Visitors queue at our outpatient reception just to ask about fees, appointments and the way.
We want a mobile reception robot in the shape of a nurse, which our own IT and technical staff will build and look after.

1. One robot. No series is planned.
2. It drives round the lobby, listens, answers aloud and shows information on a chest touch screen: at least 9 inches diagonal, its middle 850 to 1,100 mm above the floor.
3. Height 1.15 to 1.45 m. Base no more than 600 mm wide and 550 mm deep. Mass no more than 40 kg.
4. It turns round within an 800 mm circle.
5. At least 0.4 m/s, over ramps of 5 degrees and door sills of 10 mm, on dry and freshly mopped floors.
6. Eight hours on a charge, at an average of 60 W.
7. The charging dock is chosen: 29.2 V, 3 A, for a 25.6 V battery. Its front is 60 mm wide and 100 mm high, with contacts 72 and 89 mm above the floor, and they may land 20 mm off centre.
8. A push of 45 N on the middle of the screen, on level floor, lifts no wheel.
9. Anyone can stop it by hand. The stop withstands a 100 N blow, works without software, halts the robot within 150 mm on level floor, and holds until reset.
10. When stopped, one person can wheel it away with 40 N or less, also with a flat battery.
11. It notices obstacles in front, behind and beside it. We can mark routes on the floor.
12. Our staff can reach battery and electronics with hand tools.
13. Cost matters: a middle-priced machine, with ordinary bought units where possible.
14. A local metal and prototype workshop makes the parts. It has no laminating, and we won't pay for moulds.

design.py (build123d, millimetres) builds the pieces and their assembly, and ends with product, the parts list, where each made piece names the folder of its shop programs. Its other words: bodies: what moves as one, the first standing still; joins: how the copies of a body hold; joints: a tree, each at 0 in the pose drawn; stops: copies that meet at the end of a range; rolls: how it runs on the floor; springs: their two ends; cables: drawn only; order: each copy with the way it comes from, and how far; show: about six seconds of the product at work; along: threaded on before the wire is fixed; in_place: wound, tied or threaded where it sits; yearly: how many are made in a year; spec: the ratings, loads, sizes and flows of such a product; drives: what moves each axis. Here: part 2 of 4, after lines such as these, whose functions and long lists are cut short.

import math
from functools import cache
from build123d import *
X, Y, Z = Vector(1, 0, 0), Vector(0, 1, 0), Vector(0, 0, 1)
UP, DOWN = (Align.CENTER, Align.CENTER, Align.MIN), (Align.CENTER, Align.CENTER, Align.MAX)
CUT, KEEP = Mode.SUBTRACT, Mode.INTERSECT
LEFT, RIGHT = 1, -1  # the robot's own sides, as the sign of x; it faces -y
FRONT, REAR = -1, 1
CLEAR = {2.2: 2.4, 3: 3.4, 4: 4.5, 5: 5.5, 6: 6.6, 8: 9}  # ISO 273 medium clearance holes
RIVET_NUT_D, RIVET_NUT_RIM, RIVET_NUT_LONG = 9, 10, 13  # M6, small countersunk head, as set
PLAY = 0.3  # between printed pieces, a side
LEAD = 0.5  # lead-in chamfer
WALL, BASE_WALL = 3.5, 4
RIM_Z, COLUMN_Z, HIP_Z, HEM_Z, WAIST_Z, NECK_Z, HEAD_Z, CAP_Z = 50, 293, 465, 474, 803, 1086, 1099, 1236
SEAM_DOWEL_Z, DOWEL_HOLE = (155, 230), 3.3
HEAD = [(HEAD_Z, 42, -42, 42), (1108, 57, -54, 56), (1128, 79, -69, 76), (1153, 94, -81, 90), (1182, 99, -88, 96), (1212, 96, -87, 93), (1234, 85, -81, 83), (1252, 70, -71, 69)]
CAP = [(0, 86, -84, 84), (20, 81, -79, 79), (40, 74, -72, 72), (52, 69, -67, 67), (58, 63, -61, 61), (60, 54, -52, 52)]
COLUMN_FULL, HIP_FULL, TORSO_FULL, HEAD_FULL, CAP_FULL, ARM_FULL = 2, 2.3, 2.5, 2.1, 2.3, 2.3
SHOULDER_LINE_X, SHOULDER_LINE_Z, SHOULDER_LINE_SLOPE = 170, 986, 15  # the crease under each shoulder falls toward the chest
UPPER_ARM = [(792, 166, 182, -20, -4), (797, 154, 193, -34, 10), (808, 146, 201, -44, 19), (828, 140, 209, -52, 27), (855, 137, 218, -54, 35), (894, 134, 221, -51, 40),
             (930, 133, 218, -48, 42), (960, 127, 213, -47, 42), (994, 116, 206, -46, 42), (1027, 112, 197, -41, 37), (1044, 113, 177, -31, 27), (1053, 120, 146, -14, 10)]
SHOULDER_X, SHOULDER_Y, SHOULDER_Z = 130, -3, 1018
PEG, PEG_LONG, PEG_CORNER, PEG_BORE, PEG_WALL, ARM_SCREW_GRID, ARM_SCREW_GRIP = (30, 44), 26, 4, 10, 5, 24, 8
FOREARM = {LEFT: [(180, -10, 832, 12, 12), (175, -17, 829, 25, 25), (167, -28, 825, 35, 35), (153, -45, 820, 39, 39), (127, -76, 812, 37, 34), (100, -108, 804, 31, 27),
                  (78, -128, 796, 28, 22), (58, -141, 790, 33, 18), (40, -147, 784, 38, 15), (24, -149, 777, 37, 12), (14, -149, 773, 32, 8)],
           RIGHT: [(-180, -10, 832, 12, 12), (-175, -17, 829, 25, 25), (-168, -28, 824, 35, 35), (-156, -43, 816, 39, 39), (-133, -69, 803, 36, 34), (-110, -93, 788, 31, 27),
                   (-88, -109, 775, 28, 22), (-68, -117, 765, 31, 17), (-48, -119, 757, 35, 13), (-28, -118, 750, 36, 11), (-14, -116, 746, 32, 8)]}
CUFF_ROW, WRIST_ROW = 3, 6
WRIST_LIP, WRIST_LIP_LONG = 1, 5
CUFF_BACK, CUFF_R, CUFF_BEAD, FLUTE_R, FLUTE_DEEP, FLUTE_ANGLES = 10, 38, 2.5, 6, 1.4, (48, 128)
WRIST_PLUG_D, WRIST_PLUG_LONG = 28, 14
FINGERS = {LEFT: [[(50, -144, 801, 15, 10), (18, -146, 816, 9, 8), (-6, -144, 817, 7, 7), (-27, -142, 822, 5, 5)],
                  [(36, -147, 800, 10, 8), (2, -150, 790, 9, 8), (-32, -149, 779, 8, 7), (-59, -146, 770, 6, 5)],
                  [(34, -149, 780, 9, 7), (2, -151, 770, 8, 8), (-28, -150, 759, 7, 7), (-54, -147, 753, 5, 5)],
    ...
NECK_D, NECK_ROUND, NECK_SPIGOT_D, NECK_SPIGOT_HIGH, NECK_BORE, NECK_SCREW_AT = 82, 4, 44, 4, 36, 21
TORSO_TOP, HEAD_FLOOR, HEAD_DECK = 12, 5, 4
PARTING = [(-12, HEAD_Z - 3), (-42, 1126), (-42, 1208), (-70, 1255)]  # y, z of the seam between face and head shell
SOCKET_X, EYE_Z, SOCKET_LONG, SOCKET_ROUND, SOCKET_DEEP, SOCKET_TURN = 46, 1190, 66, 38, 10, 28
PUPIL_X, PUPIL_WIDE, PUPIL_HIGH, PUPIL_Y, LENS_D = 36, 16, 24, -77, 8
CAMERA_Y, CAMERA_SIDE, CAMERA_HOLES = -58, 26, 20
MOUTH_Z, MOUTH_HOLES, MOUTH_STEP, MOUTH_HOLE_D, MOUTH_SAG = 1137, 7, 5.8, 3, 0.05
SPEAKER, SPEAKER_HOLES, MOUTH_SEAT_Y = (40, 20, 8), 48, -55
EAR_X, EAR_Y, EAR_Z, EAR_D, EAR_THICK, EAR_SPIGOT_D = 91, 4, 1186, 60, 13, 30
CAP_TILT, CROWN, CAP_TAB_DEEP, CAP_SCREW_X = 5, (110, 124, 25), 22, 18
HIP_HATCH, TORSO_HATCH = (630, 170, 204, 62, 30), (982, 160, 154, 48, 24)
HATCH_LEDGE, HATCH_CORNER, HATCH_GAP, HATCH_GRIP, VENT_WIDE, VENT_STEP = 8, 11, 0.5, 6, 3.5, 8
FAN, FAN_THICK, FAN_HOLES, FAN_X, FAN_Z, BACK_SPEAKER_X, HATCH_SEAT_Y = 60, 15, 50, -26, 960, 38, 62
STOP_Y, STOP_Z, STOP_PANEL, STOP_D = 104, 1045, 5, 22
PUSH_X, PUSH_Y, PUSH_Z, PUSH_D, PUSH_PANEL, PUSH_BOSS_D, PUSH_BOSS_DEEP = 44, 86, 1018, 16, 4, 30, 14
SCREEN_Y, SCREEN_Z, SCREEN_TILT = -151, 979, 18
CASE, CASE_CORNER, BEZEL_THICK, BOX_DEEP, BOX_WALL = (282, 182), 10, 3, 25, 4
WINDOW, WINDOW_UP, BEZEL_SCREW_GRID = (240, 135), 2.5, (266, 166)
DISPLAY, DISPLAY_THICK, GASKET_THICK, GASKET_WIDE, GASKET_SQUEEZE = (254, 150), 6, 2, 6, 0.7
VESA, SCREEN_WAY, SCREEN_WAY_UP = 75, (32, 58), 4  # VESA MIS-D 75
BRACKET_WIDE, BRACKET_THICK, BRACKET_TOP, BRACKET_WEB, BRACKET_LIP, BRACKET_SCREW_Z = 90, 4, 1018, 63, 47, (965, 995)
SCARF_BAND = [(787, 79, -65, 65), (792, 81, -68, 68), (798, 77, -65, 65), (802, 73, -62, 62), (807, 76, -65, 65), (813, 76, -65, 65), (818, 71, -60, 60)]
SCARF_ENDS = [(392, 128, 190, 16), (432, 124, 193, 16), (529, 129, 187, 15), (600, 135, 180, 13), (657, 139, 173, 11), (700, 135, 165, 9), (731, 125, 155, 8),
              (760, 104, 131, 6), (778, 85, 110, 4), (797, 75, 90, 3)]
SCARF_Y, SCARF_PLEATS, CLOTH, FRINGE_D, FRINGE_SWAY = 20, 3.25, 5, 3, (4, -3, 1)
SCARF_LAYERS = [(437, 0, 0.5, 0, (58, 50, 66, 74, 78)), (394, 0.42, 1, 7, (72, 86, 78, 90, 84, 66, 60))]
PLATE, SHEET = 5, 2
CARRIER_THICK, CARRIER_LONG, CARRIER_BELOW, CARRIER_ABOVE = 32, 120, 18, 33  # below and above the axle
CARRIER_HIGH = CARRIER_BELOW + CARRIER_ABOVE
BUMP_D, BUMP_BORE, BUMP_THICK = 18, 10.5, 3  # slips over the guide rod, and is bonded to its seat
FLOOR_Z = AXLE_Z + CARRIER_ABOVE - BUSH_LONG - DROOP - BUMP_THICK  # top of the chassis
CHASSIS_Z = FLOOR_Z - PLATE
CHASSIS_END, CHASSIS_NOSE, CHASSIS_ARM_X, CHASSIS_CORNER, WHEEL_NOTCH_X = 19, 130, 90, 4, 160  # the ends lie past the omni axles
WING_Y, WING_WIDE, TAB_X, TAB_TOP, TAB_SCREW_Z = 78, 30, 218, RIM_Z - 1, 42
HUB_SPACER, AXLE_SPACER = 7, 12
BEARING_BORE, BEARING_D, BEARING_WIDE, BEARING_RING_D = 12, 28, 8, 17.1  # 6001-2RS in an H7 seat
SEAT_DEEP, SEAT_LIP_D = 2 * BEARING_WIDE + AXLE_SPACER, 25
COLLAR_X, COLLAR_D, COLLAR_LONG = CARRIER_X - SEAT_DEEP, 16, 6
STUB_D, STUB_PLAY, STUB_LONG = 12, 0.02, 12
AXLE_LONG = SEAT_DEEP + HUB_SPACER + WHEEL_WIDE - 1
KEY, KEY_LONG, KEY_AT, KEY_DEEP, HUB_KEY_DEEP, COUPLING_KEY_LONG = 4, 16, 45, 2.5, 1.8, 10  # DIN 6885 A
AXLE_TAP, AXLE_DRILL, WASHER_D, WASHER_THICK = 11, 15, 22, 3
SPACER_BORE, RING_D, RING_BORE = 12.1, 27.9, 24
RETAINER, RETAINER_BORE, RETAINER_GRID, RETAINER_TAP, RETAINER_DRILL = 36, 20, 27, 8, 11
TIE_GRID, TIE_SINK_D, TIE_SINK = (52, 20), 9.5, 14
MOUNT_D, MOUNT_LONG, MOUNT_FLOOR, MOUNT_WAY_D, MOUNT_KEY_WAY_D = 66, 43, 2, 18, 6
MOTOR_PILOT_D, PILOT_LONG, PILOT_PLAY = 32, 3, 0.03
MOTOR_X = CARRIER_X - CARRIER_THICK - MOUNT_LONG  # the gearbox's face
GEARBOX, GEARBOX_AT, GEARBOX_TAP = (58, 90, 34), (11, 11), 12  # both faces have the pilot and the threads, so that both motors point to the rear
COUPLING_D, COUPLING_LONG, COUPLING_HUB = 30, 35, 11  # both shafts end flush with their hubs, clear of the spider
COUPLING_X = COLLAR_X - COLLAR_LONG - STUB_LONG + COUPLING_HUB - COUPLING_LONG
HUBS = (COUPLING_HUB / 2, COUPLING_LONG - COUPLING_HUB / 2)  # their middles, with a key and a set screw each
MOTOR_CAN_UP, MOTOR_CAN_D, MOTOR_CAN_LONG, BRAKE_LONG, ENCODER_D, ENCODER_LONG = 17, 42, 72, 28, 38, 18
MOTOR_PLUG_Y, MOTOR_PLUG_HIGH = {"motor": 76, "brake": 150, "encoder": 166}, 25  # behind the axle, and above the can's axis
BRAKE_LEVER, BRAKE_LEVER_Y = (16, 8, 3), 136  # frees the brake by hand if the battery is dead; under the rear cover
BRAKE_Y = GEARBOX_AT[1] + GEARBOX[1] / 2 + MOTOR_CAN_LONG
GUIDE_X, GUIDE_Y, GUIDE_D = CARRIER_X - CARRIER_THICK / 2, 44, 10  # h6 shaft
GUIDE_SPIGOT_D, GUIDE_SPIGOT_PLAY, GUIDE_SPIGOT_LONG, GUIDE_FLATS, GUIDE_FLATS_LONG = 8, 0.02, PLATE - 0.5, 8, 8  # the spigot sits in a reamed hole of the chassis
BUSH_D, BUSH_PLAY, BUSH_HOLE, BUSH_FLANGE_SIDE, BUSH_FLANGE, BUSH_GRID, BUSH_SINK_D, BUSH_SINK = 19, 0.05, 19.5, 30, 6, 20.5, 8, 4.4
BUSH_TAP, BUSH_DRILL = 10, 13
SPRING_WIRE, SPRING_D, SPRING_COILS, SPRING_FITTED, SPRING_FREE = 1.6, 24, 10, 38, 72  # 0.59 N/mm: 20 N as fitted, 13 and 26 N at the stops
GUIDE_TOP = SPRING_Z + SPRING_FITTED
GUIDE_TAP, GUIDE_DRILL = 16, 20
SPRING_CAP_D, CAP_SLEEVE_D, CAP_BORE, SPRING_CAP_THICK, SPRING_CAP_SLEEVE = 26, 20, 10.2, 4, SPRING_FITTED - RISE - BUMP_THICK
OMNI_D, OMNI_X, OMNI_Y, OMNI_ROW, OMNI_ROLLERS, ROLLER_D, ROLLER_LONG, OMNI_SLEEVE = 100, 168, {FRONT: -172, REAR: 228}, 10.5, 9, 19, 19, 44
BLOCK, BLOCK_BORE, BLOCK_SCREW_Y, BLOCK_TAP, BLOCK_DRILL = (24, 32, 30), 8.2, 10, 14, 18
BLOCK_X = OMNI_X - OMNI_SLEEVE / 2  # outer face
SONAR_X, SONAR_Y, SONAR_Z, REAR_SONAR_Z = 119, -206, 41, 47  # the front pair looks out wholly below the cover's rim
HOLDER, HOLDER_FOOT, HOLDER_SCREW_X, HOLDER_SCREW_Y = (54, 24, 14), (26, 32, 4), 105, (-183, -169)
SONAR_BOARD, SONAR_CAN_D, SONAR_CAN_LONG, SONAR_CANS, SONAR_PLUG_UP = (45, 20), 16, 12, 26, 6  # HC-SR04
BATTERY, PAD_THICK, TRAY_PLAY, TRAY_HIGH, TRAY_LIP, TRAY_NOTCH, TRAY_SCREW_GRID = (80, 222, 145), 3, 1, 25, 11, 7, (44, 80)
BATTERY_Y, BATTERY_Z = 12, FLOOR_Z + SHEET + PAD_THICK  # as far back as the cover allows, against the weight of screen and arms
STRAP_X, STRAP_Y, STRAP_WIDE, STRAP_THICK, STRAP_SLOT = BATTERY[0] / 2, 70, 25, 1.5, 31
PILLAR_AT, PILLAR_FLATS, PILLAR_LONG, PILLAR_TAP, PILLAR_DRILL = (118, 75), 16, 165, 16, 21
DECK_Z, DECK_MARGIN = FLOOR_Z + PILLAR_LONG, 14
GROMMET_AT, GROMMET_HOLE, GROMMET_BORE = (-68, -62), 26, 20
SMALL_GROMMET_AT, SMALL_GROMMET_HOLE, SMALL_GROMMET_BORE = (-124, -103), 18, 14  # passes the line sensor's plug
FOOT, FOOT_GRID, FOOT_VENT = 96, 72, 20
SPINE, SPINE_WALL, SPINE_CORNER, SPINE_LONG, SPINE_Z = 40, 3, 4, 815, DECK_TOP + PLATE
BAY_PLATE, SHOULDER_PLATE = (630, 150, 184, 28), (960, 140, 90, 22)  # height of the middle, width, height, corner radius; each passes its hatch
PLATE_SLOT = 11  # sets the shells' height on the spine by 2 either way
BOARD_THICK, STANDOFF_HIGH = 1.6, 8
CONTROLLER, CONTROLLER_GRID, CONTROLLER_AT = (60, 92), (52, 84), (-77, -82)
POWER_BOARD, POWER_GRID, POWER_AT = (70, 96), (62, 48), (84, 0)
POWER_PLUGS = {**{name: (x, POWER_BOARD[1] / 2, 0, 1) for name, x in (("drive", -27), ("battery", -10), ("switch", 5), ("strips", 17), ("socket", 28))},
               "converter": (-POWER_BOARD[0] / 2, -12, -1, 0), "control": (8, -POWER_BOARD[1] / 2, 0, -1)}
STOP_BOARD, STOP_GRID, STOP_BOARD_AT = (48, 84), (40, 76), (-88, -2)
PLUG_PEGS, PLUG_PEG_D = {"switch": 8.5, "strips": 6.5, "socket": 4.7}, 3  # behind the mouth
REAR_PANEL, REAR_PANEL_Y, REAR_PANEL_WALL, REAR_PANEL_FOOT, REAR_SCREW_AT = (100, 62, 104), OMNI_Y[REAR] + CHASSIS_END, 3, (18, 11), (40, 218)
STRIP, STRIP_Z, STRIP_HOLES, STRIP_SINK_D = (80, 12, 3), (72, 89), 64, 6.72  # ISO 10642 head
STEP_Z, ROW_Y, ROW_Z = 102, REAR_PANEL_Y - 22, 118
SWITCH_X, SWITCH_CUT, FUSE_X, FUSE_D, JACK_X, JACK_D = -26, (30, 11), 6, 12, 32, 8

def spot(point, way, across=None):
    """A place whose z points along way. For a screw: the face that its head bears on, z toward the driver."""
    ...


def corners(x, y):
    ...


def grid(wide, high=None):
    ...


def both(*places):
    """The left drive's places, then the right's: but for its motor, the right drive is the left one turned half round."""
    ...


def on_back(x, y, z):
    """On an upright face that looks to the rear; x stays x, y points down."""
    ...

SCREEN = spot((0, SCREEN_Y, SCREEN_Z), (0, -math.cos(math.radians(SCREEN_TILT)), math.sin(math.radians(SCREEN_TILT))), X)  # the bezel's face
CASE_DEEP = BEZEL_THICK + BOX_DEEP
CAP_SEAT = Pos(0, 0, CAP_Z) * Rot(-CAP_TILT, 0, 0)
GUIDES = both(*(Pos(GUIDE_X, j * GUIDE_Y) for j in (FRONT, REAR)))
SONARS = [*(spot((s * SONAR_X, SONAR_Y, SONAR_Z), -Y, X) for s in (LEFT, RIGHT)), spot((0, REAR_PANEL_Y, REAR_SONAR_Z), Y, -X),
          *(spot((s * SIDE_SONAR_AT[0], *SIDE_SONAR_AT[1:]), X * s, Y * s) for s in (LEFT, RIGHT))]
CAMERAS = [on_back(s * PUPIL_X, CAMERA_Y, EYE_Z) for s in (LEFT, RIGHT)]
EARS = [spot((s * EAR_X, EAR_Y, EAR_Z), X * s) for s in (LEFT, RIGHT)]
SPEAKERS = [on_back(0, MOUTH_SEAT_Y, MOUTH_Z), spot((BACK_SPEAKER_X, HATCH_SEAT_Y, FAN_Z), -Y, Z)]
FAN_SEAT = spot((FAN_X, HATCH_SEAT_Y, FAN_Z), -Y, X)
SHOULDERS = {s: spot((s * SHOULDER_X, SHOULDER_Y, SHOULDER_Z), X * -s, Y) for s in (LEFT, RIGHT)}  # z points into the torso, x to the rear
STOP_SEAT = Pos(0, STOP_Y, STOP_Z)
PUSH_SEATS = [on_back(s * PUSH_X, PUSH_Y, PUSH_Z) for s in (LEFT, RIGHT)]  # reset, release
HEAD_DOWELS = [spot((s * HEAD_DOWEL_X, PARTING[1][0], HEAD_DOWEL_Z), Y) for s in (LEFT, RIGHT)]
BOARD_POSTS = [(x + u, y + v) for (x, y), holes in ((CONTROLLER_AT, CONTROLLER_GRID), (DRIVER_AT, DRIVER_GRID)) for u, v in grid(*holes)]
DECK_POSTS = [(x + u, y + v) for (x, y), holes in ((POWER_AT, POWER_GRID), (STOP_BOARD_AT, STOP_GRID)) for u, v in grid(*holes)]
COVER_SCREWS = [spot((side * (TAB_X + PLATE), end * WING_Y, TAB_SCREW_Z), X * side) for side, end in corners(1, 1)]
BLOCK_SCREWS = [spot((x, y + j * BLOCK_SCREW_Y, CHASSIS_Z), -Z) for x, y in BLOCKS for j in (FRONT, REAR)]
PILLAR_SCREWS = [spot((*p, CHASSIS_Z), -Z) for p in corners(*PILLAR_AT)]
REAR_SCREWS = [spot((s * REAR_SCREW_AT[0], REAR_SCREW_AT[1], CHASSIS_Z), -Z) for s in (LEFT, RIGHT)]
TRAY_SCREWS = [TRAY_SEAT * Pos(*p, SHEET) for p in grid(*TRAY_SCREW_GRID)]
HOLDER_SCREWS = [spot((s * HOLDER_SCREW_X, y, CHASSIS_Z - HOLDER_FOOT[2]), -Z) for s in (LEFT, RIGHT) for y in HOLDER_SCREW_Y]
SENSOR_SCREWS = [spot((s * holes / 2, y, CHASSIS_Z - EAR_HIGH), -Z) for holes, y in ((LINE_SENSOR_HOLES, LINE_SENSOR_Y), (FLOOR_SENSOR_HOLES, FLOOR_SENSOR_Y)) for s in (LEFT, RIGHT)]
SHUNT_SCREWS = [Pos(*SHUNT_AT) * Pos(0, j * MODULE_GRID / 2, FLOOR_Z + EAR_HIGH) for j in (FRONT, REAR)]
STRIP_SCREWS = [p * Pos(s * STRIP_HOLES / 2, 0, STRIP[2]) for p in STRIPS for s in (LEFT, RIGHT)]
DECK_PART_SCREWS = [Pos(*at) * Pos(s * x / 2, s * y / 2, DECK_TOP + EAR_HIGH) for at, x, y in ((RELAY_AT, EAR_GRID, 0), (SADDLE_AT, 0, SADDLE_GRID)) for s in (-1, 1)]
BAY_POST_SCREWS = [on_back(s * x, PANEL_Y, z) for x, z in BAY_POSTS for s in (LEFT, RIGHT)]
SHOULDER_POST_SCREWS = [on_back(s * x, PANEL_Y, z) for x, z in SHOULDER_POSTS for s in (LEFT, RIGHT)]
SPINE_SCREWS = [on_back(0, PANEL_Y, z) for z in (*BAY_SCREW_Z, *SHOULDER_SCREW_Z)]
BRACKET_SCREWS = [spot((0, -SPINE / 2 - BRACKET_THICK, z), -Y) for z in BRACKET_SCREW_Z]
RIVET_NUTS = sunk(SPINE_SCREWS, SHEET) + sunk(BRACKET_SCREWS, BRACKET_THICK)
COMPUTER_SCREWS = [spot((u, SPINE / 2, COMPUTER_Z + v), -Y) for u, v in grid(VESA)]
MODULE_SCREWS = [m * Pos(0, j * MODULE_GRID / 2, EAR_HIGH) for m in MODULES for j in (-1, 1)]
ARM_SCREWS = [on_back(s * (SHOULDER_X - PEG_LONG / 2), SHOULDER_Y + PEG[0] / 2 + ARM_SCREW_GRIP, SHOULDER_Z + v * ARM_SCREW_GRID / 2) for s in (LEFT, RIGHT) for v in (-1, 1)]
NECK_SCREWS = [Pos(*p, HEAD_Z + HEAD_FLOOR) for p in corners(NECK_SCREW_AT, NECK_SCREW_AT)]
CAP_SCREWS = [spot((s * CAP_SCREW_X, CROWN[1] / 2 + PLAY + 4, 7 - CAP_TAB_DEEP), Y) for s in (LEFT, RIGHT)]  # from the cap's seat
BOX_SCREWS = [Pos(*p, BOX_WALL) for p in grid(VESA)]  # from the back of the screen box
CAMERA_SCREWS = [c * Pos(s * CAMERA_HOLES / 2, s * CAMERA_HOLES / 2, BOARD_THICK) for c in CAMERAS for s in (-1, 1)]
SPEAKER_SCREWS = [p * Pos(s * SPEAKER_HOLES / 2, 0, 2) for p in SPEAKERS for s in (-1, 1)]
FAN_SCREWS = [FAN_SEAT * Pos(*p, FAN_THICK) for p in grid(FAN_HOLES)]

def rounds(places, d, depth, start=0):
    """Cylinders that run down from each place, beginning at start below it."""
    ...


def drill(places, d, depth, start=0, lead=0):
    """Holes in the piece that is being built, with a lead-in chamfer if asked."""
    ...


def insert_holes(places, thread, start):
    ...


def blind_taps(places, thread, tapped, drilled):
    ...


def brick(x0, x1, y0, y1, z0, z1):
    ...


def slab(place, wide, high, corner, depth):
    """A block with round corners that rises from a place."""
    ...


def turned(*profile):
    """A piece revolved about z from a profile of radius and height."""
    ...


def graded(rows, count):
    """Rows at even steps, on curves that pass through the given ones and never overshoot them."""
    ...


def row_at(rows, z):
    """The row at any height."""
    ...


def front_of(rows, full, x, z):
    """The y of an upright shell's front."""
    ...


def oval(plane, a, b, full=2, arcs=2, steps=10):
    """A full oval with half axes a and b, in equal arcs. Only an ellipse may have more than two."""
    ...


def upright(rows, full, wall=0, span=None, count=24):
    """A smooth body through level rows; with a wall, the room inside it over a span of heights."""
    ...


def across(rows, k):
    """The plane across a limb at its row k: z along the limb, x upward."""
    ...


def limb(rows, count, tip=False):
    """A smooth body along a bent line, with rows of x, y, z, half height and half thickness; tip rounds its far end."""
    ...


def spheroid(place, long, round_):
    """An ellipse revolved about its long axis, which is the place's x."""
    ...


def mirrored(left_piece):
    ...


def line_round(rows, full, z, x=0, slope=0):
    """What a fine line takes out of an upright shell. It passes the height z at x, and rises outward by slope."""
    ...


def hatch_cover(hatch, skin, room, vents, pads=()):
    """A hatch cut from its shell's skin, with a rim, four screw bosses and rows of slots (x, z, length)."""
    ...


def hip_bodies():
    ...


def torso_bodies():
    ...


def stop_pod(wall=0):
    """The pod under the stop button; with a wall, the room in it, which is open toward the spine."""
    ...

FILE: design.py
def make_torso_hatch():
    """Carries fan, speaker and the three buttons, which are fitted to it on the bench."""
    vents = [(FAN_X, FAN_Z + k * VENT_STEP, round(2 * math.sqrt(27**2 - (k * VENT_STEP) ** 2))) for k in range(-3, 4)]
    vents += [(BACK_SPEAKER_X, FAN_Z + k * VENT_STEP, 16) for k in (-1.5, -0.5, 0.5, 1.5)]
    pads = [*rounds(FAN_SCREWS, 8, 40, FAN_THICK), *rounds(SPEAKER_SCREWS[2:], 7, 40, 2)]
    with BuildPart() as ducts:  # so that neither air nor sound turns back inside
        add([*rounds([FAN_SEAT], FAN + 3, 40), slab(SPEAKERS[1], SPEAKER[0] + 3, SPEAKER[1] + 4, 4, -40)])
        add([*rounds([FAN_SEAT], FAN - 3, 40), slab(SPEAKERS[1], SPEAKER[0] - 3, SPEAKER[1] - 2, 2, -40)], mode=CUT)
    with BuildPart() as hatch:
        add(hatch_cover(TORSO_HATCH, *torso_bodies(), vents, [*pads, ducts.part]))
        add([stop_pod(), *rounds(PUSH_SEATS, PUSH_BOSS_D, PUSH_BOSS_DEEP)])
        add(stop_pod(WALL), mode=CUT)
        drill([STOP_SEAT], STOP_D + 2 * PLAY, STOP_PANEL)
        drill(PUSH_SEATS, PUSH_D + 2 * PLAY, PUSH_PANEL)
        drill(PUSH_SEATS, PUSH_BOSS_D - 6, PUSH_BOSS_DEEP, PUSH_PANEL)
        drill(FAN_SCREWS, 2.3, 8, FAN_THICK)
        drill(SPEAKER_SCREWS[2:], 1.8, 6, 2)
    return hatch.part


# ---------------------------------------------------------------- arms and hands
@cache
def forearm(side):
    return limb(FOREARM[side], 26, tip=True)


def past_wrist(side):
    return slab(Location(across(FOREARM[side], WRIST_ROW)), 240, 240, 10, 150)


def flute(side, angle):
    """One of the two long hollows on the front of a forearm."""
    rows, out = graded(FOREARM[side][CUFF_ROW:WRIST_ROW + 1], 7), []
    for k, depth in enumerate((-2, 0.7, 1, 1, 1, 0.7, -2)):
        a, b = (size + FLUTE_R - depth * FLUTE_DEEP for size in rows[k][3:])
        out.append((*across(rows, k).from_local_coords((a * math.cos(math.radians(angle)), -side * b * math.sin(math.radians(angle)))), FLUTE_R, FLUTE_R))
    return limb(out, 9)


def wrist_plug(side, grow, start):
    """The hand's spigot, with a flat that clocks it."""
    with BuildPart() as spigot_:
        with BuildSketch(across(FOREARM[side], WRIST_ROW).offset(start)):
            Circle(WRIST_PLUG_D / 2 + grow)
            with Locations((WRIST_PLUG_D - 3 + grow, 0)):
                Rectangle(WRIST_PLUG_D, WRIST_PLUG_D, mode=CUT)
        extrude(amount=-start - WRIST_PLUG_LONG - 60 * grow)
    return spigot_.part


@cache
def upper_arm():
    """The left upper arm and the room in it, both cut flat at the shoulder."""
    with BuildPart() as skin:
        add(upright(UPPER_ARM, ARM_FULL, count=30))
        add(line_round(UPPER_ARM, ARM_FULL, SHOULDER_LINE_Z, SHOULDER_LINE_X, SHOULDER_LINE_SLOPE), mode=CUT)
        add(brick(0, SHOULDER_X, -99, 99, HIP_Z, HEAD_Z), mode=CUT)
    with BuildPart() as room:
        add(upright(UPPER_ARM, ARM_FULL, WALL, (804, 1043), 20))
        add([brick(0, SHOULDER_X + WALL, -99, 99, HIP_Z, HEAD_Z), brick(0, SHOULDER_X + 10, -99, 99, SHOULDER_Z - PEG[1] / 2 - PEG_WALL, HEAD_Z)], mode=CUT)
    return skin.part, room.part


def wrist_lip(side):
    """The bead in which the sleeve ends."""
    end, (a, b) = across(FOREARM[side], WRIST_ROW), FOREARM[side][WRIST_ROW][3:]
    rows = ((2 * WRIST_LIP_LONG, -WRIST_LIP), (WRIST_LIP_LONG, 1.5 * WRIST_LIP), (WRIST_LIP_LONG / 3, 1.5 * WRIST_LIP), (0, WRIST_LIP / 2))
    return Solid.make_loft([oval(end.offset(-back), a + more, b + more, arcs=3, steps=4) for back, more in rows])


def arm(side):
    rows, shoulder = FOREARM[side], SHOULDERS[side]
    skin, room = upper_arm() if side == LEFT else map(mirrored, upper_arm())
    with BuildPart() as peg:
        add(slab(shoulder, *PEG, PEG_CORNER, PEG_LONG))
        chamfer(peg.faces().sort_by(Axis.X)[0 if side == LEFT else -1].edges(), 2 * LEAD)
    with BuildPart() as lower:
        add(forearm(side))
        add(past_wrist(side), mode=CUT)
        for angle in FLUTE_ANGLES:
            add(flute(side, angle), mode=CUT)
        with Locations(across(rows, CUFF_ROW).offset(-CUFF_BACK)):
            Torus(CUFF_R, CUFF_BEAD)
        add(wrist_lip(side))
    with BuildPart() as whole:
        add(skin)
        add(lower.part)
        add(room, mode=CUT)
        add(limb([(*r[:3], r[3] - WALL - 0.5, r[4] - WALL - 0.5) for r in rows[1:WRIST_ROW]], 10), mode=CUT)
        add(wrist_plug(side, PLAY, 1), mode=CUT)
        add(peg.part)
        drill([shoulder], PEG_BORE, PEG_LONG + 20, -PEG_LONG)  # lets the powder out
        insert_holes(ARM_SCREWS[:2] if side == LEFT else ARM_SCREWS[2:], 5, ARM_SCREW_GRIP)
    return whole.part


def hand(side):
    with BuildPart() as piece:
        add(forearm(side))
        add(past_wrist(side), mode=KEEP)
        for finger in FINGERS[side]:
            add(limb(finger, 20, tip=True))
        add(wrist_plug(side, 0, 1))
    return piece.part


def make_left_arm():
    return arm(LEFT)


def make_right_arm():
    return arm(RIGHT)


def make_left_hand():
    return hand(LEFT)


def make_right_hand():
    return hand(RIGHT)


# ---------------------------------------------------------------- neck, head and cap
def make_neck():
    high, r, tip = HEAD_Z - NECK_Z, NECK_SPIGOT_D / 2 - PLAY, NECK_SPIGOT_HIGH
    with BuildPart() as neck:
        with BuildSketch(Plane.XZ):
            with BuildLine():
                blend = TangentArc((NECK_D / 2, high - NECK_ROUND), (HEAD[0][1], high), tangent=(0, 1))  # flares into the chin
                Polyline(blend @ 1, (0, high), (0, 0), (NECK_D / 2, 0), blend @ 0)
            make_face()
        revolve(axis=Axis.Z)
        fillet(neck.edges().filter_by(GeomType.CIRCLE).sort_by(Axis.Z)[0], NECK_ROUND)
        add(turned((0, -tip), (r - LEAD, -tip), (r, LEAD - tip), (r, high + tip - LEAD), (r - LEAD, high + tip), (0, high + tip)))
        Hole(NECK_BORE / 2)
        with Locations(*corners(NECK_SCREW_AT, NECK_SCREW_AT)):
            Hole(CLEAR[4] / 2)
    return neck.part


def eye_sockets(grow=0):
    dish = [Pos(s * SOCKET_X, front_of(HEAD, HEAD_FULL, SOCKET_X, EYE_Z), EYE_Z) * Rot(0, 0, s * SOCKET_TURN) * Pos(0, SOCKET_DEEP - SOCKET_ROUND) * Rot(90, 0, 0) for s in (LEFT, RIGHT)]
    return [spheroid(p, SOCKET_LONG + grow, SOCKET_ROUND + grow) for p in dish]


def pupil_block(place, grow, start, depth):
    return Solid.extrude(Face(Wire([Edge.make_ellipse(PUPIL_WIDE / 2 + grow, PUPIL_HIGH / 2 + grow, Plane.XY.offset(-start))])), Z * -depth).moved(place)


@cache
def head():
    """Face and head shell as one, open at the crown."""
    seat, cap_screws = Plane(CAP_SEAT), [CAP_SEAT * p for p in CAP_SCREWS]
    with BuildPart() as horn:  # leads the speaker's sound to the holes of the mouth
        add(slab(SPEAKERS[0], SPEAKER_HOLES + 8, SPEAKER[1] + 4, 3, -40))
        add(slab(SPEAKERS[0], SPEAKER[0] - 1, SPEAKER[1] - 4, 3, -40), mode=CUT)
    with BuildPart() as room:
        add(upright(HEAD, HEAD_FULL, WALL, (HEAD_Z + HEAD_FLOOR, 1248), 18))
        split(bisect_by=seat.offset(-HEAD_DECK), keep=Keep.BOTTOM)
        for dish in eye_sockets(WALL):
            add(dish, mode=CUT)
        add([*(slab(c, CAMERA_SIDE + 2, CAMERA_SIDE + 6, 3, -40) for c in CAMERAS), horn.part,
             *rounds(EARS, EAR_D + 6, 30, WALL - 30), *rounds(HEAD_DOWELS, 14, 30, -8), slab(CAP_SEAT * spot((0, CROWN[1] / 2 + PLAY, -10), Y, X), 56, 28, 3, 40)], mode=CUT)
    with BuildPart() as whole:
        add(upright(HEAD, HEAD_FULL))
        split(bisect_by=seat, keep=Keep.BOTTOM)
        for dish in eye_sockets():
            add(dish, mode=CUT)
        add(room.part, mode=CUT)
        add(slab(CAP_SEAT * Pos(0, 0, 1), CROWN[0] + 2 * PLAY, CROWN[1] + 2 * PLAY, CROWN[2], -HEAD_DECK - 2), mode=CUT)
        add([pupil_block(c, PLAY, 4, 40) for c in CAMERAS], mode=CUT)
        steps = [k - MOUTH_HOLES // 2 for k in range(MOUTH_HOLES)]
        drill([on_back(k * MOUTH_STEP, MOUTH_SEAT_Y, MOUTH_Z - MOUTH_SAG * k * k) for k in steps], MOUTH_HOLE_D, 30)
        drill(CAMERAS, LENS_D + 2 * PLAY, 5)
        drill(CAMERA_SCREWS, 1.8, 6, BOARD_THICK)
        drill(SPEAKER_SCREWS[:2], 1.8, 6, 2)
        drill(EARS, EAR_D + 2 * PLAY, 20, -20)
        drill(EARS, EAR_SPIGOT_D + 2 * PLAY, WALL + 1)
        drill(HEAD_DOWELS, DOWEL_HOLE, 9, -4.5)
        drill([Pos(0, 0, HEAD_Z + HEAD_FLOOR)], NECK_SPIGOT_D, HEAD_FLOOR)
        drill(NECK_SCREWS, CLEAR[4], HEAD_FLOOR)
        drill(cap_screws, CLEAR[3], 4)
        drill(cap_screws, 6.5, 40, -40)
    return whole.part


def head_half(mode):
    with BuildPart() as half:
        add(head())
        with BuildSketch(Plane.YZ):
            Polygon(*PARTING, (-120, PARTING[-1][1]), (-120, PARTING[0][1]), align=None)
        extrude(amount=120, both=True, mode=mode)
    return half.part


def make_face_shell():
    """The front half, which carries the cameras and the mouth's speaker."""
    return head_half(KEEP)


def make_head_shell():
    return head_half(CUT)


def make_ear_cap():
    r = EAR_SPIGOT_D / 2
    with BuildPart() as ear:
        with BuildSketch(Plane.XZ):
            with BuildLine():
                Polyline((0, EAR_THICK - WALL), (r - WALL, EAR_THICK - WALL), (r - WALL, -WALL), (r - LEAD, -WALL), (r, LEAD - WALL), (r, 0), (EAR_D / 2, 0), (EAR_D / 2, EAR_THICK - 7))
                crown = EllipticalCenterArc((0, EAR_THICK - 7), EAR_D / 2, 7, start_angle=0, arc_size=90)
                Line(crown @ 1, (0, EAR_THICK - WALL))
            make_face()
        revolve(axis=Axis.Z)
    return ear.part


def make_eye_bezel():
    """The dark oval round a camera's lens; z points out of the face."""
    with BuildPart() as bezel:
        with BuildSketch():
            Ellipse(PUPIL_WIDE / 2, PUPIL_HIGH / 2)
        extrude(amount=CAMERA_Y - 4 - PUPIL_Y)
        chamfer(bezel.faces().sort_by(Axis.Z)[-1].edges(), 1.5)
        Hole(LENS_D / 2 + PLAY)
    return bezel.part


def make_cap():
    with BuildPart() as cap:
        add(upright(CAP, CAP_FULL, count=20))
        add(upright(CAP, CAP_FULL, 3, (3, 56), 12), mode=CUT)
        add(slab(Location(), *CROWN, -HEAD_DECK - 2))
        add(slab(Pos(0, 0, 4), *(size - 2 * WALL for size in CROWN[:2]), CROWN[2] - WALL, -20), mode=CUT)
        add(brick(-CAP_SCREW_X - 7, CAP_SCREW_X + 7, CROWN[1] / 2 - 9, CROWN[1] / 2, -CAP_TAB_DEEP, 3))
        add(rounds(CAP_SCREWS, 10, PLAY, 4))
        insert_holes(CAP_SCREWS, 3, 4)
    return cap.part


# ---------------------------------------------------------------- screen
def make_screen_box():
    """z = 0 is its back. A raised frame carries the foam gasket, and eight ribs centre the display."""
    ledge = BOX_DEEP - DISPLAY_THICK - GASKET_THICK + GASKET_SQUEEZE
    with BuildPart() as box:
        with BuildSketch():
            RectangleRounded(*CASE, CASE_CORNER)
        extrude(amount=BOX_DEEP)
        fillet(box.faces().sort_by(Axis.Z)[0].edges(), 3)
        with BuildSketch(Plane.XY.offset(BOX_WALL)):
            RectangleRounded(CASE[0] - 2 * BOX_WALL, CASE[1] - 2 * BOX_WALL, CASE_CORNER - BOX_WALL)
            with Locations(*corners(BEZEL_SCREW_GRID[0] / 2 + 3, BEZEL_SCREW_GRID[1] / 2 + 3)):
                RectangleRounded(16, 16, 4, mode=CUT)
        extrude(amount=BOX_DEEP, mode=CUT)
        with BuildSketch():
            with Locations((CASE[0] / 4, 0), (-CASE[0] / 4, 0)):
                Rectangle(BOX_WALL, CASE[1] - 4)
            with Locations((0, CASE[1] / 4), (0, -CASE[1] / 4)):
                Rectangle(CASE[0] - 4, BOX_WALL)
            with Locations((0, WINDOW_UP)):
                Rectangle(DISPLAY[0] + 2 * PLAY, DISPLAY[1] + 2 * PLAY, mode=CUT)
        extrude(amount=BOX_DEEP - 1)
        with BuildSketch():
            with Locations((0, WINDOW_UP)):
                Rectangle(DISPLAY[0] + 2 * PLAY, DISPLAY[1] + 2 * PLAY)
                Rectangle(DISPLAY[0] - 2 * GASKET_WIDE + 2, DISPLAY[1] - 2 * GASKET_WIDE + 2, mode=CUT)
        extrude(amount=ledge)
        add(slab(Pos(0, SCREEN_WAY_UP), *SCREEN_WAY, 6, BOX_WALL), mode=CUT)
        drill(BOX_SCREWS, CLEAR[4], BOX_WALL)
        insert_holes([Pos(*p, BOX_DEEP) for p in grid(*BEZEL_SCREW_GRID)], 3, 0)
    return box.part


def make_bezel():
    with BuildPart() as bezel:
        with BuildSketch():
            RectangleRounded(*CASE, CASE_CORNER)
            with Locations((0, WINDOW_UP)):
                RectangleRounded(*WINDOW, 1.5, mode=CUT)
            with Locations(*grid(*BEZEL_SCREW_GRID)):
                Circle(CLEAR[3] / 2, mode=CUT)
        extrude(amount=BEZEL_THICK)
    return bezel.part


def make_display_gasket():
    with BuildPart() as gasket:
        with BuildSketch():
            RectangleRounded(*DISPLAY, 2)
            RectangleRounded(DISPLAY[0] - 2 * GASKET_WIDE, DISPLAY[1] - 2 * GASKET_WIDE, 2, mode=CUT)
        extrude(amount=GASKET_THICK)
    return gasket.part


def bracket_line():
    """The y and z of the bracket's outer face: foot of the web, its two corners, end of the sloping flange."""
    back = Plane(SCREEN).offset(-CASE_DEEP)
    knee, lip = (back.from_local_coords((0, up)) for up in ((BRACKET_TOP - back.origin.Z) / back.y_dir.Z, -BRACKET_LIP))
    return [(-SPINE / 2, BRACKET_TOP - BRACKET_WEB), (-SPINE / 2, BRACKET_TOP), (knee.Y, knee.Z), (lip.Y, lip.Z)]


def make_screen_bracket():
    """From the spine forward through the chest to the back of the screen box."""
    back, t = SCREEN * Pos(0, 0, -CASE_DEEP), BRACKET_THICK
    foot, heel, knee, lip = map(Vector, bracket_line())
    inward = Vector(math.cos(math.radians(SCREEN_TILT)), -math.sin(math.radians(SCREEN_TILT))) * t
    inner = [lip + inward, knee + (t * math.tan(math.radians(45 - SCREEN_TILT / 2)), -t), heel + (-t, -t), foot + (-t, 0)]
    with BuildPart() as bracket:
        with BuildSketch(Plane.YZ) as section:
            Polygon(foot, heel, knee, lip, *inner, align=None)
            for points, radius in (((heel, knee), 2 * t), (inner[1:3], t)):
                fillet([v for v in section.vertices() if any((Vector(v) - p).length < 0.01 for p in points)], radius)
        extrude(amount=BRACKET_WIDE / 2, both=True)
        add(slab(back * Pos(0, SCREEN_WAY_UP), *SCREEN_WAY, 6, -t), mode=CUT)
        drill([back * Pos(*p) for p in grid(VESA)], 4, t)
        drill(BRACKET_SCREWS, CLEAR[6], t)
    return bracket.part


# ---------------------------------------------------------------- small printed pieces of the base
def sonar_bores(face, depth):
    drill([face * Pos(s * SONAR_CANS / 2, 0) for s in (-1, 1)], SONAR_CAN_D + 2 * PLAY, depth)

def make_left_sonar_holder():
    """A block with two bores for the transducers, on a foot that is screwed under the chassis."""
    face, back, sole = SONARS[0], SONAR_Y + HOLDER[2], CHASSIS_Z - HOLDER_FOOT[2]
    low, heel = SONAR_Z - HOLDER[1] / 2, back + HOLDER_FOOT[1]
    with BuildPart() as holder:
        add(slab(face, *HOLDER[:2], 3, -HOLDER[2]))
        with BuildSketch(Plane.YZ.offset(HOLDER_SCREW_X)):
            Polygon((SONAR_Y + 2, low + 3), (SONAR_Y + 2, low), (back - 2, sole), (heel, sole), (heel, CHASSIS_Z), (back, CHASSIS_Z), (back, low + 3), align=None)
        extrude(amount=HOLDER_FOOT[0] / 2, both=True)
        add(slab(face * Pos(0, 0, 1 - SONAR_CAN_LONG), SONAR_BOARD[0] + 2 * PLAY, SONAR_BOARD[1] + 2 * PLAY, 0.5, -5), mode=CUT)
        add(slab(face * Pos(0, HOLDER[1] / 2, 1 - SONAR_CAN_LONG), 12, 2 * SONAR_PLUG_UP, 0.5, -5), mode=CUT)
        sonar_bores(face, HOLDER[2])
        drill(HOLDER_SCREWS[:2], CLEAR[3], HOLDER_FOOT[2])
    return holder.part


def make_right_sonar_holder():
    return mirrored(make_left_sonar_holder())


def make_rear_panel():
    """Insulates the charging strips, and carries the rear sonar, switch, fuse and charging socket. Two long feet take the dock's push."""
    (wide, deep, high), wall = REAR_PANEL, REAR_PANEL_WALL
    front, top, half = REAR_PANEL_Y - deep, FLOOR_Z + high, wide / 2 - wall
    with BuildPart() as panel:
        with BuildSketch(Plane.YZ) as side:
            Polygon((front, FLOOR_Z), (REAR_PANEL_Y, FLOOR_Z), (REAR_PANEL_Y, STEP_Z), (ROW_Y, STEP_Z), (ROW_Y, top), (front, top), align=None)
            fillet([v for v in side.vertices() if v.X > front + 1 and v.Y > FLOOR_Z + 1], wall)
        extrude(amount=wide / 2, both=True)
        add([brick(-half, half, 0, y - wall, 0, z - wall) for y, z in ((REAR_PANEL_Y, STEP_Z), (ROW_Y, top))], mode=CUT)
        add([brick(s * (wide / 2 - REAR_PANEL_FOOT[0]), s * half, front, REAR_PANEL_Y - wall, FLOOR_Z, FLOOR_Z + REAR_PANEL_FOOT[1]) for s in (LEFT, RIGHT)])
        add(slab(SONARS[2], *HOLDER[:2], 3, 1 - SONAR_CAN_LONG))
        sonar_bores(SONARS[2], SONAR_CAN_LONG)
        with Locations(on_back(SWITCH_X, ROW_Y, ROW_Z)):
            Box(*(size + PLAY for size in SWITCH_CUT), wall, align=DOWN, mode=CUT)
        drill([on_back(FUSE_X, ROW_Y, ROW_Z)], FUSE_D + 2 * PLAY, wall)
        drill([on_back(JACK_X, ROW_Y, ROW_Z)], JACK_D + 2 * PLAY, wall)
        drill(STRIP_SCREWS, CLEAR[3], wall, STRIP[2])
        insert_holes(REAR_SCREWS, 5, PLATE)
    return panel.part


def pleats(row, share, behind):
    """A point of the hanging cloth, at a share of its width."""
    z, x0, x1, half = row
    return Vector(x0 + (x1 - x0) * share, SCARF_Y + behind + half * math.sin(2 * math.pi * SCARF_PLEATS * share ** (0.7 + z / 1500)), z)


def scarf_end(low, first, last, behind):
    rows = graded([row_at(SCARF_ENDS, low), *(r for r in SCARF_ENDS if r[0] > low + 20)], 14)
    shares = [first + (last - first) * k / 24 for k in range(25)]
    sections = []
    for row in rows:
        front, back = ([pleats(row, share, behind + more) for share in shares] for more in (0, CLOTH))
        sections.append(Wire([Edge.make_spline(front, parameters=shares), Edge.make_line(front[-1], back[-1]), Edge.make_spline(back, parameters=shares), Edge.make_line(back[0], front[0])]))
    return Solid.make_loft(sections)


def make_scarf():
    """Two turns round the waist, a knot, and the two ends hanging in pleats over the left hip."""
    with BuildPart() as scarf:
        add(upright(SCARF_BAND, HIP_FULL, count=16))
        add(spheroid(Pos(81, SCARF_Y + 3, WAIST_Z - 5) * Rot(0, 0, 105), 24, 16))
        for low, first, last, behind, fringes in SCARF_LAYERS:
            add(scarf_end(low, first, last, behind))
            for k, long in enumerate(fringes):
                root = pleats(row_at(SCARF_ENDS, low), first + (last - first) * (k + 0.5) / len(fringes), behind + CLOTH / 2)
                add(rounds([Pos(root) * Rot(0, FRINGE_SWAY[k % 3], 0)], FRINGE_D, long + 4, -4))
        add(hip_bodies()[0], mode=CUT)
        add(torso_bodies()[0], mode=CUT)
    return scarf.part


# ---------------------------------------------------------------- chassis, deck and spine
def chassis_taps():
    """Places and sizes of the threads in the chassis."""
    screws = ((HOLDER_SCREWS + SENSOR_SCREWS + SHUNT_SCREWS, 3), (TRAY_SCREWS, 4))
    return [(p, 3) for p in BOARD_POSTS] + [(tuple(p.position)[:2], thread) for places, thread in screws for p in places]


def chassis_plan(reach):
    """The flat chassis, with wings that run out to reach. The notches between them are open, so that a drive wheel slides off its axle."""
    front, rear = (OMNI_Y[end] + end * CHASSIS_END for end in (FRONT, REAR))
    near, far = WING_Y - WING_WIDE / 2, WING_Y + WING_WIDE / 2
    wing = [(BLOCK_X, far), (reach, far), (reach, near), (WHEEL_NOTCH_X, near)]
    left = [(CHASSIS_ARM_X, -CHASSIS_NOSE), (CHASSIS_ARM_X, front), (BLOCK_X, front), *((x, -y) for x, y in wing), *reversed(wing), (BLOCK_X, rear)]
    with BuildSketch() as plan:
        Polygon(*left, *((-x, y) for x, y in reversed(left)), align=None)
        fillet(plan.vertices(), CHASSIS_CORNER)
        with Locations(*((x, BATTERY_Y + y) for x, y in corners(STRAP_X + STRAP_THICK / 2, STRAP_Y))):
            SlotOverall(STRAP_SLOT, PLATE, rotation=90, mode=CUT)
        with Locations(SMALL_GROMMET_AT):
            Circle(SMALL_GROMMET_HOLE / 2, mode=CUT)
        for screws, thread in ((BLOCK_SCREWS, 6), (PILLAR_SCREWS, 8), (REAR_SCREWS, 5)):
            with Locations(*(tuple(p.position)[:2] for p in screws)):
                Circle(CLEAR[thread] / 2, mode=CUT)
    return plan.sketch


def make_chassis():
    fold, down = TAB_X - PLATE, Pos(0, 0, -CHASSIS_Z)
    with BuildPart() as tab:
        with BuildSketch(Plane.XZ):
            with Locations((fold, 2 * PLATE)):
                Circle(2 * PLATE)
                Circle(PLATE, mode=CUT)
                Rectangle(2 * PLATE, 2 * PLATE, align=(Align.MIN, Align.MAX), mode=KEEP)
            with Locations((TAB_X, 2 * PLATE)):
                Rectangle(PLATE, TAB_TOP - CHASSIS_Z - 2 * PLATE, align=Align.MIN)
        extrude(amount=WING_WIDE / 2, both=True)
        fillet(tab.edges().filter_by(Axis.X).group_by(Axis.Z)[-1], CHASSIS_CORNER)
    with BuildPart() as chassis:
        extrude(chassis_plan(TAB_X), amount=PLATE)
        add(brick(-fold, fold, -300, 300, 0, PLATE), mode=KEEP)
        with Locations(*both(*(Pos(0, end * WING_Y) for end in (FRONT, REAR)))):
            add(tab.part)
        drill([down * p for p in COVER_SCREWS], CLEAR[5], PLATE)
        drill([g * Pos(0, 0, PLATE) for g in GUIDES], GUIDE_SPIGOT_D, PLATE)
        for thread in (3, 4):
            drill([Pos(*p, PLATE) for p, size in chassis_taps() if size == thread], thread, PLATE)
    return chassis.part


def deck_taps():
    return [(p, 3) for p in DECK_POSTS] + [(tuple(p.position)[:2], 4) for p in DECK_PART_SCREWS]


def make_deck():
    """The bridge over the battery."""
    with BuildPart() as deck:
        with BuildSketch():
            RectangleRounded(*(2 * (at + DECK_MARGIN) for at in PILLAR_AT), DECK_MARGIN)
            with Locations(*corners(*PILLAR_AT), *grid(FOOT_GRID)):
                Circle(CLEAR[8] / 2, mode=CUT)
            with Locations(GROMMET_AT):
                Circle(GROMMET_HOLE / 2, mode=CUT)
        extrude(amount=PLATE)
        for thread in (3, 4):
            drill([Pos(*p, PLATE) for p, size in deck_taps() if size == thread], thread, PLATE)
    return deck.part


def make_spine_foot():
    with BuildPart() as foot:
        with BuildSketch():
            RectangleRounded(FOOT, FOOT, 8)
            Circle(FOOT_VENT / 2, mode=CUT)
            with Locations(*grid(FOOT_GRID)):
                Circle(CLEAR[8] / 2, mode=CUT)
        extrude(amount=PLATE)
    return foot.part


def spine_holes():
    """The seats of the rivet nuts, from the spine's foot."""
    return [Pos(0, 0, -SPINE_Z) * p for p in RIVET_NUTS]


def make_spine():
    with BuildPart() as spine:
        with BuildSketch():
            RectangleRounded(SPINE, SPINE, SPINE_CORNER)
            RectangleRounded(SPINE - 2 * SPINE_WALL, SPINE - 2 * SPINE_WALL, SPINE_CORNER - SPINE_WALL, mode=CUT)
        extrude(amount=SPINE_LONG)
        drill(spine_holes(), RIVET_NUT_D, SPINE_WALL + 1, lead=(RIVET_NUT_RIM - RIVET_NUT_D) / 2)
    return spine.part


def plate_seat(size):
    """The middle of a plate on the spine's back."""
    return on_back(0, SPINE / 2, size[0])


def on_plate(size, screws):
    return [(p.position.X, size[0] - p.position.Z) for p in screws]


def spine_plate(size, slots, holes):
    """slots: its screws on the spine; holes: other screws and the size of their holes."""
    with BuildPart() as plate:
        with BuildSketch():
            RectangleRounded(*size[1:])
            with Locations(*on_plate(size, slots)):
                SlotOverall(PLATE_SLOT, CLEAR[6], rotation=90, mode=CUT)
            for screws, d in holes:
                with Locations(*on_plate(size, screws)):
                    Circle(d / 2, mode=CUT)
        extrude(amount=SHEET)
    return plate.part


def make_bay_plate():
    """Carries computer and converter, and ties the hip shell to the spine."""
    return spine_plate(BAY_PLATE, SPINE_SCREWS[:2], [(BAY_POST_SCREWS, CLEAR[5]), (COMPUTER_SCREWS, CLEAR[4]), (MODULE_SCREWS[:2], CLEAR[3])])


def make_shoulder_plate():
    """Carries the amplifier, and ties the torso to the spine."""
    return spine_plate(SHOULDER_PLATE, SPINE_SCREWS[2:], [(SHOULDER_POST_SCREWS, CLEAR[5]), (MODULE_SCREWS[2:], CLEAR[3])])


def make_battery_tray():
    """Its long sides are notched for the straps, and the battery slides out over the low lip at the front."""
    wide, long = (size + 2 * TRAY_PLAY + 2 * SHEET for size in BATTERY[:2])
    with BuildPart() as tray:
        for plane, span, run in ((Plane.XZ, wide, long), (Plane.YZ, long, wide)):
            with BuildSketch(plane):
                with Locations((0, TRAY_HIGH)):
                    RectangleRounded(span, 2 * TRAY_HIGH, 2 * SHEET)
                    RectangleRounded(span - 2 * SHEET, 2 * TRAY_HIGH - 2 * SHEET, SHEET, mode=CUT)
                    Rectangle(span + 2, 2 * TRAY_HIGH, align=(Align.CENTER, Align.MIN), mode=CUT)
            extrude(amount=run / 2 - TRAY_NOTCH, both=True)
        with Locations(*corners(STRAP_X - SHEET + TRAY_HIGH, STRAP_Y)):
            Box(2 * TRAY_HIGH, STRAP_SLOT, 3 * TRAY_HIGH, mode=CUT)
        add(brick(-wide, wide, -long, -BATTERY[1] / 2, TRAY_LIP, TRAY_HIGH), mode=CUT)
        drill([Pos(*p, SHEET) for p in grid(*TRAY_SCREW_GRID)], CLEAR[4], SHEET)
    return tray.part


def make_battery_pad():
    with BuildPart() as pad:
        with BuildSketch():
            RectangleRounded(BATTERY[0] - 4, BATTERY[1] - 4, 4)
            with Locations(*grid(*TRAY_SCREW_GRID)):
                Circle(5, mode=CUT)
        extrude(amount=PAD_THICK)
    return pad.part


def make_pillar():
    """Hexagon bar, which a spanner holds against its screws."""
    with BuildPart() as pillar:
        with BuildSketch():
            RegularPolygon(PILLAR_FLATS / 2, 6, major_radius=False)
        extrude(amount=PILLAR_LONG)
        blind_taps([Pos(0, 0, PILLAR_LONG), Rot(180, 0, 0)], 8, PILLAR_TAP, PILLAR_DRILL)
    return pillar.part


def make_omni_block():
    with BuildPart() as block:
        Box(*BLOCK, align=UP)
        drill([spot((BLOCK[0] / 2, 0, OMNI_D / 2 - FLOOR_Z), X)], BLOCK_BORE, BLOCK[0])
        blind_taps([spot((0, j * BLOCK_SCREW_Y, 0), -Z) for j in (FRONT, REAR)], 6, BLOCK_TAP, BLOCK_DRILL)
    return block.part


def make_charge_strip():
    with BuildPart() as strip:
        with BuildSketch():
            SlotOverall(*STRIP[:2])
        extrude(amount=STRIP[2])
        with Locations((STRIP_HOLES / 2, 0, STRIP[2]), (-STRIP_HOLES / 2, 0, STRIP[2])):
            CounterSinkHole(CLEAR[3] / 2, STRIP_SINK_D / 2, counter_sink_angle=90)
    return strip.part


def bare_board(size, holes):
    with BuildPart() as board:
        with BuildSketch():
            RectangleRounded(*size, 2)
            with Locations(*grid(*holes)):
                Circle(1.6, mode=CUT)
        extrude(amount=BOARD_THICK)
    return board.part


def make_controller_board():
    return bare_board(CONTROLLER, CONTROLLER_GRID)


def make_stop_board():
    return bare_board(STOP_BOARD, STOP_GRID)


def make_power_board():
    with BuildPart() as board:
        add(bare_board(POWER_BOARD, POWER_GRID))
        drill([Pos(POWER_PLUGS[name][0], POWER_PLUGS[name][1] - back, BOARD_THICK) for name, back in PLUG_PEGS.items()], PLUG_PEG_D, BOARD_THICK)
    return board.part


# ---------------------------------------------------------------- a drive; z runs outward along the axle, x upward
def bush_seats():
    """The two guides, on the carrier's top edge."""
    return [spot((CARRIER_ABOVE, j * GUIDE_Y, -CARRIER_THICK / 2), X, Y) for j in (-1, 1)]


def make_carrier():
    """Holds both bearings and the motor mount's spigot in one bore, and slides on the two guides. z = 0 is its outer face."""
    with BuildPart() as carrier:
        with Locations(((CARRIER_ABOVE - CARRIER_BELOW) / 2, 0)):
            Box(CARRIER_HIGH, CARRIER_LONG, CARRIER_THICK, align=DOWN)
        drill([Location()], BEARING_D, SEAT_DEEP, lead=LEAD)
        drill([spot((0, 0, -CARRIER_THICK), -Z)], SEAT_LIP_D, CARRIER_THICK, lead=LEAD)
        with Locations(*grid(*reversed(TIE_GRID))):
            CounterBoreHole(CLEAR[5] / 2, TIE_SINK_D / 2, TIE_SINK)
        blind_taps([Pos(*p) for p in grid(RETAINER_GRID)], 3, RETAINER_TAP, RETAINER_DRILL)
        drill(bush_seats(), BUSH_HOLE, CARRIER_HIGH, lead=LEAD)
        blind_taps([seat * Pos(*p) for seat in bush_seats() for p in grid(BUSH_GRID)], 4, BUSH_TAP, BUSH_DRILL)
    return carrier.part


def keyway(middle, long, run_out=0):
    """Cuts a key's seat into a 12 shaft. run_out: how far it runs on, out through the shaft's end."""
    with BuildSketch(Plane.YZ.offset(BEARING_BORE / 2 - KEY_DEEP)) as seat:
        with Locations((0, middle + run_out / 2)):
            SlotOverall(long + abs(run_out), KEY, rotation=90)
    extrude(seat.sketch, amount=KEY, mode=CUT)


def make_axle():
    """z = 0 is the shoulder that the inner bearing stands against."""
    r, stub, end = BEARING_BORE / 2, (STUB_D - STUB_PLAY) / 2, -COLLAR_LONG - STUB_LONG
    with BuildPart() as axle:
        add(turned((0, end), (stub - LEAD, end), (stub, end + LEAD), (stub, -COLLAR_LONG), (COLLAR_D / 2, -COLLAR_LONG), (COLLAR_D / 2, 0), (r, 0),
                   (r, AXLE_LONG - LEAD), (r - LEAD, AXLE_LONG), (0, AXLE_LONG)))
        blind_taps([Pos(0, 0, AXLE_LONG)], 5, AXLE_TAP, AXLE_DRILL)
        keyway(KEY_AT, KEY_LONG)
        keyway(end + COUPLING_HUB / 2, COUPLING_KEY_LONG, -KEY)
    return axle.part


def sleeve(d, bore, long, edge=0.3):
    r = d / 2
    return turned((bore / 2, 0), (r - edge, 0), (r, edge), (r, long - edge), (r - edge, long), (bore / 2, long))


def make_bearing_spacer():
    return sleeve(RING_D, RING_BORE, AXLE_SPACER)


def make_axle_spacer():
    return sleeve(COLLAR_D, SPACER_BORE, AXLE_SPACER)


def make_hub_spacer():
    return sleeve(COLLAR_D, SPACER_BORE, HUB_SPACER)


def make_wheel_washer():
    return sleeve(WASHER_D, CLEAR[5], WASHER_THICK)


def make_retainer():
    """Keeps the outer rings in, and hair out."""
    with BuildPart() as retainer:
        with BuildSketch():
            RectangleRounded(RETAINER, RETAINER, 4)
            Circle(RETAINER_BORE / 2, mode=CUT)
            with Locations(*grid(RETAINER_GRID)):
                Circle(CLEAR[3] / 2, mode=CUT)
        extrude(amount=SHEET)
    return retainer.part


def set_screw_ways():
    """The holes in the motor mount through which a key reaches the coupling's set screws."""
    return [spot((MOUNT_D / 2, 0, COUPLING_X - MOTOR_X + z), X) for z in HUBS]


def make_motor_mount():
    """Centres the gearbox on the carrier, and houses the coupling. z = 0 is the gearbox's face."""
    r, bore, way, spigot_r, tip = MOUNT_D / 2, MOTOR_PILOT_D / 2, MOUNT_WAY_D / 2, (SEAT_LIP_D - PILOT_PLAY) / 2, MOUNT_LONG + PILOT_LONG
    with BuildPart() as mount:
        add(turned((bore + LEAD, 0), (r - LEAD, 0), (r, LEAD), (r, MOUNT_LONG), (spigot_r, MOUNT_LONG), (spigot_r, tip - LEAD), (spigot_r - LEAD, tip), (way, tip),
                   (way, MOUNT_LONG - MOUNT_FLOOR), (bore, MOUNT_LONG - MOUNT_FLOOR), (bore, LEAD)))
        split(bisect_by=Plane.YZ.offset(-CARRIER_BELOW), keep=Keep.TOP)
        drill([Pos(*p, MOUNT_LONG) for p in grid(*reversed(TIE_GRID))], CLEAR[5], MOUNT_LONG)
        drill(set_screw_ways(), MOUNT_KEY_WAY_D, r)
    return mount.part


def make_guide_rod():
    """z = 0 is the shoulder that stands on the chassis. Its spanner flats lie under the spring cap, off the bushing's run."""
    r, spigot_r, low, top = GUIDE_D / 2, (GUIDE_SPIGOT_D - GUIDE_SPIGOT_PLAY) / 2, -GUIDE_SPIGOT_LONG, GUIDE_TOP - FLOOR_Z
    with BuildPart() as rod:
        add(turned((0, low), (spigot_r - LEAD, low), (spigot_r, low + LEAD), (spigot_r, 0), (r, 0), (r, top - LEAD), (r - LEAD, top), (0, top)))
        add([brick(s * GUIDE_FLATS / 2, s * GUIDE_D, -GUIDE_D, GUIDE_D, top - GUIDE_FLATS_LONG, top) for s in (-1, 1)], mode=CUT)
        blind_taps([Pos(0, 0, top), spot((0, 0, low), -Z)], 5, GUIDE_TAP, GUIDE_DRILL)
    return rod.part


def make_spring_cap():
    """Sits on the rod's end; its sleeve guides the spring and carries the upper bump ring."""
    r, bore, low = CAP_SLEEVE_D / 2, CAP_BORE / 2, -SPRING_CAP_SLEEVE
    return turned((bore, low), (r - LEAD, low), (r, low + LEAD), (r, 0), (SPRING_CAP_D / 2, 0), (SPRING_CAP_D / 2, SPRING_CAP_THICK), (CLEAR[5] / 2, SPRING_CAP_THICK), (CLEAR[5] / 2, 0), (bore, 0))


def ring(d, bore, high):
    with BuildPart() as piece:
        with BuildSketch():
            Circle(d / 2)
            Circle(bore / 2, mode=CUT)
        extrude(amount=high)
    return piece.part


def make_bump_ring():
    return ring(BUMP_D, BUMP_BORE, BUMP_THICK)


def make_spring():
    return ring(SPRING_D, SPRING_D - 2 * SPRING_WIRE, SPRING_FITTED)


# ---------------------------------------------------------------- bought units
def on_can(y):
    """On the motor's axis, y behind the axle; z points to the motor's tail, x upward."""
    return spot((MOTOR_CAN_UP, y, -GEARBOX[2] / 2), Y, X)


def motor_socket(name):
    return socket(on_can(MOTOR_PLUG_Y[name]) * spot((0, 0, 0), X, Y), 12, 8, MOTOR_PLUG_HIGH)


def make_motor():
    """Hypoid gearbox and motor can. z = 0 is one of the gearbox's two like faces; the output shaft is plugged in from either."""
    faces = [Location(), Pos(0, 0, -GEARBOX[2]) * Rot(180, 0, 0)]
    with BuildPart() as motor:
        add(slab(Pos(*GEARBOX_AT), *GEARBOX[:2], 8, -GEARBOX[2]))
        add([*rounds(faces, MOTOR_PILOT_D - PILOT_PLAY, PILOT_LONG, -PILOT_LONG), *rounds([on_can(BRAKE_Y)], MOTOR_CAN_D, MOTOR_CAN_LONG), motor_socket("motor")])
        drill([Location()], STUB_D + 0.1, GEARBOX[2])
        drill(faces, COLLAR_D + 1, PILOT_LONG, -PILOT_LONG)
        drill([face * Pos(*p) for face in faces for p in grid(*reversed(TIE_GRID))], 5, GEARBOX_TAP)
    return motor.part


def make_motor_brake():
    """The spring-applied brake on the motor's tail, with its release lever and the encoder's cap; in the motor's frame."""
    long, wide, thick = BRAKE_LEVER
    with BuildPart() as brake:
        add([*rounds([on_can(BRAKE_Y + BRAKE_LONG)], MOTOR_CAN_D, BRAKE_LONG), *rounds([on_can(BRAKE_Y + BRAKE_LONG + ENCODER_LONG)], ENCODER_D, ENCODER_LONG)])
        add([motor_socket("brake"), motor_socket("encoder"), slab(on_can(BRAKE_LEVER_Y) * Pos(MOTOR_CAN_D / 2, 0), long, wide, 3, thick)])
    return brake.part


def make_motor_shaft():
    """Goes through the gearbox's hollow wheel, between its own collar and its end washer."""
    end, far = COUPLING_X - MOTOR_X + COUPLING_HUB, -GEARBOX[2]
    with BuildPart() as shaft:
        add(turned((0, far), (STUB_D / 2, far), (STUB_D / 2, end - LEAD), (STUB_D / 2 - LEAD, end), (0, end)))
        add(rounds([Pos(0, 0, PILOT_LONG), Pos(0, 0, far)], COLLAR_D, PILOT_LONG))
        keyway(end - COUPLING_HUB / 2, COUPLING_KEY_LONG, KEY)
    return shaft.part


def make_coupling():
    """Two hubs with DIN 6885 keyways, and the solid spider between them."""
    r, hub, far = COUPLING_D / 2, COUPLING_HUB, COUPLING_LONG - COUPLING_HUB
    with BuildPart() as coupling:
        add(turned((0, 0), (r, 0), (r, hub), (r - 1, hub), (r - 1, far), (r, far), (r, COUPLING_LONG), (0, COUPLING_LONG)))
        drill([Pos(0, 0, COUPLING_LONG), Rot(180, 0, 0)], STUB_D, hub)
        add([brick(0, STUB_D / 2 + HUB_KEY_DEEP, -KEY / 2, KEY / 2, z, z + hub) for z in (0, far)], mode=CUT)
        drill([spot((r, 0, z), X) for z in HUBS], 4, r)
    return coupling.part
